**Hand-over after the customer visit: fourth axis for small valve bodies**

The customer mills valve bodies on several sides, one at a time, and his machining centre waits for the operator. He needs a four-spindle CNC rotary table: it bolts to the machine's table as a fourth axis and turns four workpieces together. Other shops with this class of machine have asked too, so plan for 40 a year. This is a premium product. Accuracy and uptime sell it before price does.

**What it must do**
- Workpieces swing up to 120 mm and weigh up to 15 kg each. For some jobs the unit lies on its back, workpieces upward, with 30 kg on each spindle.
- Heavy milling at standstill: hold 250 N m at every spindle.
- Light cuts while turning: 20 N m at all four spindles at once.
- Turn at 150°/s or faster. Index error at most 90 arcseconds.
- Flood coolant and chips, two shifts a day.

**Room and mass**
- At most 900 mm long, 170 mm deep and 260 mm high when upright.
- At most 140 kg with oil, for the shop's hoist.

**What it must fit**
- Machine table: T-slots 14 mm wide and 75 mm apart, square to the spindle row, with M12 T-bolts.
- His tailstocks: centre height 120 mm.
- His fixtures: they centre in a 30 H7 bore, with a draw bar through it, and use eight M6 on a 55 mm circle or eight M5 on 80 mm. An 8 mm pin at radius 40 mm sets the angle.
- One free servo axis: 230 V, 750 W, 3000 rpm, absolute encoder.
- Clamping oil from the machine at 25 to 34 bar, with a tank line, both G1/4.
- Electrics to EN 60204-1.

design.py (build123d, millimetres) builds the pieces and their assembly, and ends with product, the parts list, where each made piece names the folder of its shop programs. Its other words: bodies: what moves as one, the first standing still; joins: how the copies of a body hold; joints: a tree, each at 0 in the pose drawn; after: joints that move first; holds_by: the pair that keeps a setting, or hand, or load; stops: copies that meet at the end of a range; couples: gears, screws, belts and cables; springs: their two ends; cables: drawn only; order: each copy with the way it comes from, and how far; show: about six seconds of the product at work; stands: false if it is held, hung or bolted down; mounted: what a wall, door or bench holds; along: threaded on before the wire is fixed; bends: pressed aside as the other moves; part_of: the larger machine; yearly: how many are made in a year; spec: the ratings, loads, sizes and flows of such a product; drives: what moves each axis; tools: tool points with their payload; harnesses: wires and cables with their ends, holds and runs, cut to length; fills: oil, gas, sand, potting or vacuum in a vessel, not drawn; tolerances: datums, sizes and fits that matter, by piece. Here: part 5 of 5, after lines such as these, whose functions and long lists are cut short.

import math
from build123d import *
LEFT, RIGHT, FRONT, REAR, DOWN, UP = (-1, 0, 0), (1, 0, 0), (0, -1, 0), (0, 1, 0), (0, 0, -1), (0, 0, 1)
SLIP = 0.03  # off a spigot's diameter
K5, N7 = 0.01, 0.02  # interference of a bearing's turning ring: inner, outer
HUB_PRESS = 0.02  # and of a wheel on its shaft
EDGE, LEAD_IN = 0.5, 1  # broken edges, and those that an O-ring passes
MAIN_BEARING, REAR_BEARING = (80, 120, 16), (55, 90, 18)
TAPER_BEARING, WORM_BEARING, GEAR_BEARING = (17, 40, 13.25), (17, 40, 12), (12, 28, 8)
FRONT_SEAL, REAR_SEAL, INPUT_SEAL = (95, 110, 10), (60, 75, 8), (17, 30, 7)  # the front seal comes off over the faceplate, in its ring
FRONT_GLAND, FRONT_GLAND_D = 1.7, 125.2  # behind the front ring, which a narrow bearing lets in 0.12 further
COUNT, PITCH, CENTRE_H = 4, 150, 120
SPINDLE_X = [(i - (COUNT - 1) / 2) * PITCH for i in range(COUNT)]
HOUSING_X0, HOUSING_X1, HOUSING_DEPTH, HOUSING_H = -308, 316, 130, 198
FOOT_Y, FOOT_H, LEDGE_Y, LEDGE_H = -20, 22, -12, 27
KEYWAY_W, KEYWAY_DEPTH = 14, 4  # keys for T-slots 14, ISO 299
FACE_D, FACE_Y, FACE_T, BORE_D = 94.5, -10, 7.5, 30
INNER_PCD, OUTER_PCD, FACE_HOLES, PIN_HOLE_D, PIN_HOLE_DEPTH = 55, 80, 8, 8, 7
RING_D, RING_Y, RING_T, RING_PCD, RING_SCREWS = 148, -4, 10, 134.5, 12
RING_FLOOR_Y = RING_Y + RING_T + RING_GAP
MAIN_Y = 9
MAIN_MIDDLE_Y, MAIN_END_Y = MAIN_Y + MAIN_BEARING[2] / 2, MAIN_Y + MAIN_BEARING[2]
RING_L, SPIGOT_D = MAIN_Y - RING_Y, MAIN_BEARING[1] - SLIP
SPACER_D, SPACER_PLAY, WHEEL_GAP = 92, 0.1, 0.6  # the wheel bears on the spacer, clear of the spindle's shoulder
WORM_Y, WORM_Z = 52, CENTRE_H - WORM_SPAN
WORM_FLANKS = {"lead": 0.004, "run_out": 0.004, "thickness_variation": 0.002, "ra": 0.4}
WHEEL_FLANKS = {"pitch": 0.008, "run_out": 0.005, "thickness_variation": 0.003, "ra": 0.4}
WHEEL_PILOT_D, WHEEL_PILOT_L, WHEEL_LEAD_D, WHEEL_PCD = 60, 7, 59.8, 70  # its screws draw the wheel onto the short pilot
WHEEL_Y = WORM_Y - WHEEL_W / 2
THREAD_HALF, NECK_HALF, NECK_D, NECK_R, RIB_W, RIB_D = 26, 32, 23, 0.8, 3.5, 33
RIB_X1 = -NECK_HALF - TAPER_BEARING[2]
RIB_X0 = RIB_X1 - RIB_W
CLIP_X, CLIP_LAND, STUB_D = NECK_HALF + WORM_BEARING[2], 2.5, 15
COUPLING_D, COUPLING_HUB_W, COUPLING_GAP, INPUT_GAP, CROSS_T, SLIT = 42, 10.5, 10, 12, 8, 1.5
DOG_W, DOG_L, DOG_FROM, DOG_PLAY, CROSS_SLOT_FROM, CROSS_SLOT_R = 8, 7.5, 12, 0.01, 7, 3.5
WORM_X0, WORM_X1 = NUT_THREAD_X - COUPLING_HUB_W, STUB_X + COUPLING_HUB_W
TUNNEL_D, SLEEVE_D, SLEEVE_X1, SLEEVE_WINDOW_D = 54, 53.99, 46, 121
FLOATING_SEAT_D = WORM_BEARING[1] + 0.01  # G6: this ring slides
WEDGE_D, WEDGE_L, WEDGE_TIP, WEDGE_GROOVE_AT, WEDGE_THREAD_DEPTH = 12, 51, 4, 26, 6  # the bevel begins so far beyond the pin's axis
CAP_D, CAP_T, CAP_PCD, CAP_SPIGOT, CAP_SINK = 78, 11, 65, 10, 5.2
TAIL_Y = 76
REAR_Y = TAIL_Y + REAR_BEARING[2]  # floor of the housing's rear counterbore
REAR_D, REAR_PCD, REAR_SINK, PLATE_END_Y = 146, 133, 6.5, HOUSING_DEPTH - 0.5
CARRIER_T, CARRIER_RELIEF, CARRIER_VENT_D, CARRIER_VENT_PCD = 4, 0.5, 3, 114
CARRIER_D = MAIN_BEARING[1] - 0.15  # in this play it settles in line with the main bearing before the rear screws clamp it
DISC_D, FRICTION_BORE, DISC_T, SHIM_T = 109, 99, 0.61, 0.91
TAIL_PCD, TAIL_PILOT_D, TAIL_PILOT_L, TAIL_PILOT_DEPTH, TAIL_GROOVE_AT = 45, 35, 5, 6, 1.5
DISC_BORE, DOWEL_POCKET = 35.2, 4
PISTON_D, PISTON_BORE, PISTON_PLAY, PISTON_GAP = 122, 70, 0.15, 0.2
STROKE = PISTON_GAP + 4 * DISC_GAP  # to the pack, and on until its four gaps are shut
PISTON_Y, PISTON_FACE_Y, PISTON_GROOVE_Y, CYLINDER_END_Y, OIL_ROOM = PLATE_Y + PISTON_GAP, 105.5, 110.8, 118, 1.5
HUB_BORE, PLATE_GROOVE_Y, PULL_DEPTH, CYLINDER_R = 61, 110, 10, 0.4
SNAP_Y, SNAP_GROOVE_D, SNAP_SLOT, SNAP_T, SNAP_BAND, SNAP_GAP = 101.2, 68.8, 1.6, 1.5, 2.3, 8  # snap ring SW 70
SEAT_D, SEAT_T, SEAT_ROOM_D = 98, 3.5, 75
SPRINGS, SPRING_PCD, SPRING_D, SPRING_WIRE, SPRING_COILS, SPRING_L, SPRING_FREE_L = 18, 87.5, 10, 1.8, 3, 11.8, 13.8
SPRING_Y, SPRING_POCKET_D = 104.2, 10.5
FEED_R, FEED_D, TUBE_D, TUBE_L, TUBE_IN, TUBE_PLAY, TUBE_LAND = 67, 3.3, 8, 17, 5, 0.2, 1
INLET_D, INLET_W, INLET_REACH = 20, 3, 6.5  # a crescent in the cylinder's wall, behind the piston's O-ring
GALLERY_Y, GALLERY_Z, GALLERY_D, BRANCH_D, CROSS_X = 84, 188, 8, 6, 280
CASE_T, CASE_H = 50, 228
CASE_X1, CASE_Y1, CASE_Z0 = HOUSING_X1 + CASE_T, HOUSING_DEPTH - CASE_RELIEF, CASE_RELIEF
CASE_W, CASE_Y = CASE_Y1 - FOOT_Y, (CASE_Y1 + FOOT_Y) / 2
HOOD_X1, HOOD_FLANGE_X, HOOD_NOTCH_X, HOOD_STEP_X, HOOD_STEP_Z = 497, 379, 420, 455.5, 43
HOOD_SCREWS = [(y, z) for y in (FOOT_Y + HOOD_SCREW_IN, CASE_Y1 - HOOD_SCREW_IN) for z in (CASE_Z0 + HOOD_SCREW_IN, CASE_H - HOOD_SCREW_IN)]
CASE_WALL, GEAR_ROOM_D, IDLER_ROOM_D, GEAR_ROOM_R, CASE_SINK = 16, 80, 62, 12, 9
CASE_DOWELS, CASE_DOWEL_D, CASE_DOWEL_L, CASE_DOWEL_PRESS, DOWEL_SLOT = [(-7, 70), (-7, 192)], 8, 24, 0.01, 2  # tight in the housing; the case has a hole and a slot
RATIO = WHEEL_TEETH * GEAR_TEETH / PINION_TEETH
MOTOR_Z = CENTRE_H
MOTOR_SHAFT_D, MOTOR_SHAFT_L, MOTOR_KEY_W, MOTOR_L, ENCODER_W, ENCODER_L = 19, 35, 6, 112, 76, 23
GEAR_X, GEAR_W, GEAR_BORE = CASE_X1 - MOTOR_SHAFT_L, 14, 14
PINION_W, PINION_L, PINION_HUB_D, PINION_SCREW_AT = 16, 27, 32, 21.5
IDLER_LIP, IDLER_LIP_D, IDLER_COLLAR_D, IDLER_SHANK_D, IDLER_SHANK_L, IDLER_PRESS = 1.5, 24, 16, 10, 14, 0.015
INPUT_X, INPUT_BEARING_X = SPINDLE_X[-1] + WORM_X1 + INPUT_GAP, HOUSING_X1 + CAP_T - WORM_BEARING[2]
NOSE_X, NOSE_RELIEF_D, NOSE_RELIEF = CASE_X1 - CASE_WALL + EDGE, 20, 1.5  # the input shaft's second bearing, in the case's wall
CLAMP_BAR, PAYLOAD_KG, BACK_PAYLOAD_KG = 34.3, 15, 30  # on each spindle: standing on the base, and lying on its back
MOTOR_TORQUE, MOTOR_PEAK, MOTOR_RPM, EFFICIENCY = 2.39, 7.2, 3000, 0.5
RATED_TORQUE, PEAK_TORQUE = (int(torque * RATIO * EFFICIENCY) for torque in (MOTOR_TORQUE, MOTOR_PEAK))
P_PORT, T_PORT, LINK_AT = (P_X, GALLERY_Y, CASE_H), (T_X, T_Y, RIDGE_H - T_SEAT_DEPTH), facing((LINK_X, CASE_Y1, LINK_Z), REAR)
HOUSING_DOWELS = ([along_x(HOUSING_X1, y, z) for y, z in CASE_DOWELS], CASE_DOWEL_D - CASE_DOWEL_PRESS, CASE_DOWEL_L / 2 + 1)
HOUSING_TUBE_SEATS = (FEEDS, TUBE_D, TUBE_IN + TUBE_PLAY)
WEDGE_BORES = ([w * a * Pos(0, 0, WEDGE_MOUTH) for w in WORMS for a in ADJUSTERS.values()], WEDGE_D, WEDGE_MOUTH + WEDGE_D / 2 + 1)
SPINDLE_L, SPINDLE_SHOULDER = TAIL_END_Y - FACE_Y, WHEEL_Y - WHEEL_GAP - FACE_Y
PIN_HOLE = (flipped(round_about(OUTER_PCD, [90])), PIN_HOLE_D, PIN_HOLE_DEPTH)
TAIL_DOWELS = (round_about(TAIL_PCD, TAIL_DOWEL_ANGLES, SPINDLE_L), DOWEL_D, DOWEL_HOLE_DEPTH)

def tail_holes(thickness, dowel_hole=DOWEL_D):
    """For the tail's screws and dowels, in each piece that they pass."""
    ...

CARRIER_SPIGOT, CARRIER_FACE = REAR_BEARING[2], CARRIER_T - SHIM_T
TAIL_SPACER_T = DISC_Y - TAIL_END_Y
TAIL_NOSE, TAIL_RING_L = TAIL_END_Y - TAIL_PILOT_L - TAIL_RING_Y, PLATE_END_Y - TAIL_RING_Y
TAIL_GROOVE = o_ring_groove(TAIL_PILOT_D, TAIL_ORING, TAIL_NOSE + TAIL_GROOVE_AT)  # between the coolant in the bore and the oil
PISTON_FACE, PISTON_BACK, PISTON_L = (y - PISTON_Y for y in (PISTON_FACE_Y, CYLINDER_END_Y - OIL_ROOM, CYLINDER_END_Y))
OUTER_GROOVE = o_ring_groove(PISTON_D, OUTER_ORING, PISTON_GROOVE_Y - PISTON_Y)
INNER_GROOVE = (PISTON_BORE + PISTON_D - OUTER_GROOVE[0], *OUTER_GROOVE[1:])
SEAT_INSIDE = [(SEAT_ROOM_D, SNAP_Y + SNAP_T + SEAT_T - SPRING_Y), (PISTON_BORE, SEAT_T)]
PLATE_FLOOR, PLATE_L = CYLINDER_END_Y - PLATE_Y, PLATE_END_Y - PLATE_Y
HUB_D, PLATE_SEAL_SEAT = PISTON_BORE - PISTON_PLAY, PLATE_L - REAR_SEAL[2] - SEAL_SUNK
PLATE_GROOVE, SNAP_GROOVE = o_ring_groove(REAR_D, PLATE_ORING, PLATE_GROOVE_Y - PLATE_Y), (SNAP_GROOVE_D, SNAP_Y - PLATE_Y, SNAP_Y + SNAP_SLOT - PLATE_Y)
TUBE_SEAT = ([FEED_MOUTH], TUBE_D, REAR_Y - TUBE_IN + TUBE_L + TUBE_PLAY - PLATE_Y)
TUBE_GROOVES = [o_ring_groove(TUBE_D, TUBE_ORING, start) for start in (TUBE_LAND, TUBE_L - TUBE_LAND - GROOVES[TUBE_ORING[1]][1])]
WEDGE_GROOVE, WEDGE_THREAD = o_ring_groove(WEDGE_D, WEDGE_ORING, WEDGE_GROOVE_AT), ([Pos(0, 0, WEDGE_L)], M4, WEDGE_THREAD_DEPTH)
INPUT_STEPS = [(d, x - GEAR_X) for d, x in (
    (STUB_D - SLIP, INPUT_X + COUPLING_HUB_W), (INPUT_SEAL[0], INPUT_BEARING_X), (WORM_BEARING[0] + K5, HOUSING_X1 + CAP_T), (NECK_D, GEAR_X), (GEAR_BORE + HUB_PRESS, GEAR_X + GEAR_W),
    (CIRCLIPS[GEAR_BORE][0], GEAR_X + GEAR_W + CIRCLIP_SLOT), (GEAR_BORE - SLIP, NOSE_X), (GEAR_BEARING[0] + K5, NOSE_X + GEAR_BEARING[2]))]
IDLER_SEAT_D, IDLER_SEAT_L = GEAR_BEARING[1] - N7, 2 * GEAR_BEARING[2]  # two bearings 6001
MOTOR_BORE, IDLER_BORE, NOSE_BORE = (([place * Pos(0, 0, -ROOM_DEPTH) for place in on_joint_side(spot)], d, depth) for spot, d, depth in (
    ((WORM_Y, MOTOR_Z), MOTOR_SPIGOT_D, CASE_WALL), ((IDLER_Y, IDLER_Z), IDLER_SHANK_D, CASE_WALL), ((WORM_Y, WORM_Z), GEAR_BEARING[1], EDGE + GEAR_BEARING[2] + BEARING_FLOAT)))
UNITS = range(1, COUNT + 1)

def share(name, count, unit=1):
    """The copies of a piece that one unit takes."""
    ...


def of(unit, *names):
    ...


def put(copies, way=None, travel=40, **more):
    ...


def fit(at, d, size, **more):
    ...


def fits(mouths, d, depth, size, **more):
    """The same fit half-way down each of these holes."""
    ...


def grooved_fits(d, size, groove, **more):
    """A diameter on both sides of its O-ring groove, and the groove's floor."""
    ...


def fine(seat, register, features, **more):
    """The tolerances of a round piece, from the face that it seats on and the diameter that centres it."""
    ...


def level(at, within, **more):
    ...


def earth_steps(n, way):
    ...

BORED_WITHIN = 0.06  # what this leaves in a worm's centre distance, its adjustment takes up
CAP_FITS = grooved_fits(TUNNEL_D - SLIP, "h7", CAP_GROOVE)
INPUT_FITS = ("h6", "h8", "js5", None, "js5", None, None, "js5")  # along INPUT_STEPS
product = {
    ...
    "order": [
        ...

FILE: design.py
        {"group": "motor cover", "steps": [
            put(["Motor cover-1"]),
            put(["Breather-2"], DOWN),
            put(["Tie plate-1"], LEFT, 80),
            put(share("Bracket screw", 2, 2), LEFT),
            put(of(1, "Power socket", "Encoder socket", "Clamp socket"), RIGHT, 70),
            *earth_steps(2, LEFT),
        ]},
        *earth_steps(1, RIGHT),  # this lug and the four plugs are joined while the cover stands 100 off
        put(["@motor cover"], RIGHT, 130),
        *[put(of(n, "Motor cover screw"), path=[[25, 0, 0], [0, math.copysign(40, y - CASE_Y), 0]]) for n, (y, _) in enumerate(HOOD_SCREWS, 1)],
        put(share("Top gasket", COUNT) + share("Sealing ring", COUNT - 1), UP),
        put(share("Top cover", COUNT), UP),
        put(share("Top cover screw", 4 * COUNT) + share("Top plug", COUNT - 1), UP),
    ],
    "show": [
        {"move": {"A1": 90}, "seconds": 1},
        {"move": {f"clamp {n}": STROKE for n in UNITS}, "seconds": 0.4},
        {"move": {f"clamp {n}": 0 for n in UNITS}, "seconds": 0.4},
        {"move": {"A1": 180}, "seconds": 1},
        {"move": {f"clamp {n}": STROKE for n in UNITS}, "seconds": 0.4},
        {"move": {f"clamp {n}": 0 for n in UNITS}, "seconds": 0.4},
        {"move": {"A1": 360}, "seconds": 2.4, "steady": True},
    ],
    "tolerances": {
        # Centre height, row and worm span are held from base, rear face and keyway
        "Housing": {"general": "ISO 2768-mK", "datums": [[PITCH, CASE_Y, 0], [PITCH, HOUSING_DEPTH, HOUSING_H], [KEYWAY_W / 2, CASE_Y, KEYWAY_DEPTH / 2]], "features": [
            *[fit([x, y, CENTRE_H], MAIN_BEARING[1], "H7", position=BORED_WITHIN, ra=0.8) for x in SPINDLE_X for y in (MAIN_MIDDLE_Y, REAR_Y - CARRIER_T)],
            *[fit([x + RIB_X0, WORM_Y, WORM_Z], TUNNEL_D, "H6", position=BORED_WITHIN, ra=0.8) for x in SPINDLE_X],
            *[fit([x, PLATE_GROOVE_Y, CENTRE_H], REAR_D, "H7", position=BORED_WITHIN, ra=1.6) for x in SPINDLE_X],
            *[level([x, MAIN_END_Y, CENTRE_H + MAIN_BEARING[1] / 2 - 1], 0.02) for x in SPINDLE_X],
            *[level([x, y, CENTRE_H + d / 2 - 1], 0.04) for x in SPINDLE_X for y, d in ((RING_FLOOR_Y, RING_D), (RING_Y + RING_T + FRONT_GLAND, FRONT_GLAND_D))],
            *[level([x, REAR_Y, CENTRE_H - REAR_PCD / 2], 0.05) for x in SPINDLE_X],
            *fits(*HOUSING_DOWELS, "JS7", position=BORED_WITHIN),
            *fits(*WEDGE_BORES, "H7", ra=1.6),
            *fits(*HOUSING_TUBE_SEATS, "H7", ra=1.6),
        ]},
        # The main bearings are sorted into fours, of one width within 0.01. Ground together in the housing, the faceplates run true and lie in one plane within 0.01
        "Spindle": fine([(MAIN_BEARING[0] + FRONT_SEAL[0]) / 4, 0, MAIN_Y - FACE_Y], [MAIN_BEARING[0] / 2, 0, MAIN_END_Y - FACE_Y], [
            level([FACE_D / 2 - 2, 0, 0], 0.015, ra=0.4),
            fit([0, 0, MAIN_END_Y - FACE_Y], MAIN_BEARING[0], "h5", ra=0.4),
            fit([0, 0, TAIL_Y + REAR_BEARING[2] / 2 - FACE_Y], REAR_BEARING[0] + K5, "js5", position=0.01, ra=0.4),
            fit([0, 0, WHEEL_Y + WHEEL_PILOT_L / 2 - FACE_Y], WHEEL_PILOT_D + HUB_PRESS, "js5", position=0.008, ra=0.8),
            fit([0, 0, FACE_T], BORE_D, "H7", position=0.01, ra=0.8),
            fit([0, 0, SPINDLE_L - TAIL_PILOT_L / 2], TAIL_PILOT_D, "H7", position=0.02, ra=0.8),
            fit([0, 0, (FACE_T + MAIN_Y - FACE_Y) / 2], FRONT_SEAL[0], "h8", ra=0.4),
            *fits(*PIN_HOLE, "H8", position=0.05),
            *fits(*TAIL_DOWELS, "H7"),
            level([MAIN_BEARING[0] / 2 - 1, 0, SPINDLE_SHOULDER], 0.05),
            level([0, REAR_BEARING[0] / 2 - 1, SPINDLE_L], 0.05),
        ]),
        "Front ring": fine([0, RING_PCD / 2, RING_T], [SPIGOT_D / 2, 0, RING_T + 1], [
            level([SPIGOT_D / 2 - 2, 0, RING_L], 0.03), fit([0, 0, RING_T + 1], SPIGOT_D, "h7"), fit([0, 0, RING_T], FRONT_SEAL[1], "H8", position=0.05, ra=1.6)]),
        "Bearing spacer": fine([SPACER_D / 2 - 2, 0, 0], [(MAIN_BEARING[0] + SPACER_PLAY) / 2, 0, 2], [
            fit([0, 0, 2], MAIN_BEARING[0] + SPACER_PLAY, "H8")]),
        "Worm": fine([NECK_D / 2 - 1, 0, -NECK_HALF], [TAPER_BEARING[0] / 2, 0, RIB_X1], [
            fit([0, 0, RIB_X1], TAPER_BEARING[0], "h5", ra=0.4),
            fit([0, 0, NECK_HALF + WORM_BEARING[2] / 2], WORM_BEARING[0] + K5, "js5", position=0.01, ra=0.4),
            *[fit([0, 0, z], STUB_D - SLIP, "h6") for z in (WORM_X0 + COUPLING_HUB_W / 2, WORM_X1 - COUPLING_HUB_W / 2)],
        ], flanks=WORM_FLANKS),
        "Worm wheel": fine([SPACER_D / 2, 0, 0], [WHEEL_PILOT_D / 2, 0, WHEEL_PILOT_L], [fit([0, 0, WHEEL_PILOT_L], WHEEL_PILOT_D, "JS6", ra=0.8)], flanks=WHEEL_FLANKS),
        "Worm sleeve": fine([RIB_D / 2 + 1, 0, RIB_X1], [-SLEEVE_D / 2, 0, -NECK_HALF], [
            fit([0, 0, -NECK_HALF], SLEEVE_D, "h5", ra=0.4),
            *[fit([0, 0, z], TAPER_BEARING[1], "H6", position=0.01, ra=0.8) for z in (RIB_X0 - TAPER_BEARING[2] / 2, RIB_X1 + TAPER_BEARING[2] / 2)],
            fit([0, 0, NECK_HALF + WORM_BEARING[2] / 2], FLOATING_SEAT_D, "H6", position=0.01, ra=0.8),
        ]),

        "Wedge pin": fine([WEDGE_D / 2 - 2, 0, WEDGE_L], [(WEDGE_D - SLIP) / 2, 0, WEDGE_GROOVE_AT - 2], grooved_fits(WEDGE_D - SLIP, "h6", WEDGE_GROOVE, ra=0.8)),
        "Coupling hub": fine([DOG_FROM, 0, 0], [STUB_D / 2, 0, COUPLING_HUB_W / 2], [fit([0, 0, COUPLING_HUB_W / 2], STUB_D, "H7")]),
        "End cap": fine([CAP_PCD / 2, 0, 0], [(TUNNEL_D - SLIP) / 2, 0, -2], CAP_FITS),
        "Input retainer": fine([CAP_PCD / 2, 0, 0], [(TUNNEL_D - SLIP) / 2, 0, -2], [
            *CAP_FITS, fit([0, 0, CAP_T / 2], WORM_BEARING[1], "H7", position=0.03, ra=0.8), fit([0, 0, -CAP_SPIGOT / 2], INPUT_SEAL[1], "H8", ra=1.6)]),
        "Input shaft": fine([NECK_D / 2 - 1, 0, INPUT_BEARING_X + WORM_BEARING[2] - GEAR_X], [(WORM_BEARING[0] + K5) / 2, 0, INPUT_BEARING_X + 2 - GEAR_X], [
            fit([0, 0, end - 2], d, size, ra=0.4) for (d, end), size in zip(INPUT_STEPS, INPUT_FITS) if size]),
        "Driven gear": fine([0, GEAR_BORE, 0], [0, GEAR_BORE / 2, GEAR_W / 2], [fit([0, 0, GEAR_W / 2], GEAR_BORE, "H6", ra=0.8)]),
        "Idler gear": fine([0, IDLER_SEAT_D / 2 + 2, 0], [0, IDLER_SEAT_D / 2, IDLER_SEAT_L / 2], [fit([0, 0, IDLER_SEAT_L / 2], IDLER_SEAT_D, "H6", ra=0.8)]),
        "Pinion": fine([0, MOTOR_SHAFT_D / 2 + 2, 0], [0, MOTOR_SHAFT_D / 2, PINION_W / 2], [fit([0, 0, PINION_W / 2], MOTOR_SHAFT_D, "H7", ra=0.8)]),
        "Idler pin": fine([IDLER_COLLAR_D / 2 - 1, 0, IDLER_SEAT_L], [GEAR_BEARING[0] / 2, 0, IDLER_SEAT_L / 2], [
            fit([0, 0, IDLER_SEAT_L / 2], GEAR_BEARING[0], "h6", ra=0.8), fit([0, 0, CASE_X1 - CASE_WALL / 2 - GEAR_X], IDLER_SHANK_D + IDLER_PRESS, "js5", position=0.01, ra=0.8)]),
        # Snap ring groove, spring seat, cylinder floor and pockets keep the springs' fitted length within 0.2
        "Rear plate": fine([0, -REAR_PCD / 2, 0], [0, -(REAR_D - SLIP) / 2, PLATE_FLOOR], [
            *grooved_fits(REAR_D - SLIP, "h6", PLATE_GROOVE, ra=0.8),
            fit([0, 0, PLATE_FLOOR / 2], PISTON_D, "H8", position=0.03, ra=0.4),
            fit([0, 0, PLATE_FLOOR / 2], HUB_D, "h8", position=0.03, ra=0.4),
            fit([0, 0, PLATE_L - REAR_SEAL[2] / 2], REAR_SEAL[1], "H8", ra=1.6),
            *fits(*TUBE_SEAT, "H7", ra=1.6),
            fit([0, 0, SNAP_GROOVE[1] + SNAP_SLOT / 2], SNAP_GROOVE_D, "h11"),
            level([0, -SPRING_PCD / 2, PLATE_FLOOR], 0.05),
            level([(SNAP_GROOVE_D + HUB_D) / 4, 0, SNAP_GROOVE[1]], 0.05),
        ]),
        "Piston": fine([SPRING_PCD / 2, 0, PISTON_L], [PISTON_BORE / 2, 0, PISTON_FACE + 1], [
            *grooved_fits(PISTON_BORE, "H8", INNER_GROOVE, ra=1.6),
            *grooved_fits(PISTON_D - PISTON_PLAY, "h8", OUTER_GROOVE, position=0.03, ra=1.6),
            level([DISC_D / 2 - 1, 0, 0], 0.03, ra=0.8),
            level([SPRING_PCD / 2, 0, SPRING_Y + SPRING_L - PISTON_Y], 0.05),
        ]),
        "Spring seat": fine([SPRING_PCD / 2, 0, SEAT_T], [PISTON_BORE / 2, 0, SEAT_T - EDGE], [
            fit([0, 0, SEAT_T - EDGE], PISTON_BORE, "H9"), level([SEAT_ROOM_D / 2 - 1, 0, SEAT_INSIDE[0][1]], 0.05)]),
        "Bearing carrier": fine([0, -REAR_PCD / 2, CARRIER_T], [CARRIER_D / 2, 0, -CARRIER_T], [
            fit([0, 0, -CARRIER_T], CARRIER_D, "h7"),
            fit([0, 0, -CARRIER_T], REAR_BEARING[1], "H7", position=0.02, ra=0.8),
            level([DISC_D / 2 - 1, 0, CARRIER_FACE], 0.02, ra=0.8),
        ]),
        "Feed tube": fine([TUBE_D / 2 - 1, 0, 0], [(TUBE_D - SLIP) / 2, 0, TUBE_L / 2], [
            *[fit([0, 0, z], TUBE_D - SLIP, "h8") for z in (TUBE_LAND / 2, TUBE_L / 2, TUBE_L - TUBE_LAND / 2)],
            *[fit([0, 0, (start + end) / 2], floor, "h9") for floor, start, end in TUBE_GROOVES],
        ]),
        "Tail ring": fine([REAR_SEAL[0] / 2 - 2, 0, 0], [(TAIL_PILOT_D - SLIP) / 2, 0, -1], [
            *grooved_fits(TAIL_PILOT_D - SLIP, "h6", TAIL_GROOVE), fit([0, 0, TAIL_RING_L / 2], REAR_SEAL[0], "h8", position=0.02, ra=0.4)]),
        **{piece: fine([REAR_SEAL[0] / 2 - 2, 0, 0], [DISC_BORE / 2, 0, thickness / 2], fits(*tail_holes(thickness)[1], "H7"))
           for piece, thickness in (("Tail spacer", TAIL_SPACER_T), ("Brake disc", DISC_T))},
        "together": [["Spindle", "Tail spacer"], ["Spindle", "Brake disc"], ["Tail spacer", "Brake disc"]],
        # The gears' centres and the dowel holes are bored in one holding
        "Gear case": {"general": "ISO 2768-mK", "datums": [[0, FOOT_Y + 2, CENTRE_H], [NOSE_X + 2 - HOUSING_X1, WORM_Y + GEAR_BEARING[1] / 2, WORM_Z]], "features": [
            *[entry for bore, size in ((MOTOR_BORE, "H7"), (IDLER_BORE, "H6"), (NOSE_BORE, "H7")) for entry in fits(*bore, size, position=0.03)],
            fit([CASE_DOWEL_L / 4, *CASE_DOWELS[0]], CASE_DOWEL_D, "H7", position=0.03),
        ]},
    },
    "stands": False,
    "mounted": ["Housing-1"],
    "part_of": "machining centre",
    "fills": [{"in": "Housing-1", "of": "mineral oil", "litres": 1.1}, {"in": "Gear case-1", "of": "mineral oil", "litres": 0.04}],
    "spec": {
        "size": [HOOD_X1 - HOUSING_X0 + CAP_T, HOUSING_DEPTH - FOOT_Y, CASE_H],  # over the end cap
        "grams": 115000,
        "volts": 230,
        "watts": 750,
        "mates": [
            ["Gear case-1", "G1/4 port", P_PORT, UP],
            ["Housing-1", "G1/4 port", T_PORT, UP],
            ["Gear case-1", "servo 80 input", [CASE_X1, WORM_Y, MOTOR_Z], RIGHT],
            ["Spindle-1", f"PCD {INNER_PCD}"],
            ["Spindle-1", f"PCD {OUTER_PCD}"],
            ["Housing-1", "M12"],
            ["Clamp socket-1", "M12 male"],
            ["Encoder socket-1", "M12x1"],
            ["Power socket-1", "M17x1"],
        ],
        "work": [{"drive": "motor", "by": "motor", "out": "A1", "travel": 360 / RATIO, "newtons": 1000 * RATED_TORQUE, "rated": 1000 * MOTOR_TORQUE}],  # in one turn of the motor
        "loads": [{"in": "Rear plate-1", "bar": CLAMP_BAR}, *[{"on": f"Spindle-{n}", "newtons": round(9.81 * kg), "way": way, "at": [x, FACE_Y, CENTRE_H]}
                                                              for n, x in zip(UNITS, SPINDLE_X) for kg, way in ((PAYLOAD_KG, DOWN), (BACK_PAYLOAD_KG, REAR))]],
        "flows": [{"of": "hydraulic oil", "bar": CLAMP_BAR, "in": [HOUSING_X1 + 3, GALLERY_Y, GALLERY_Z], "out": [x, CYLINDER_END_Y - INLET_W / 2, CENTRE_H + (PISTON_D + INLET_REACH) / 2], "bore": 3}
                  for x in SPINDLE_X],
    },
}
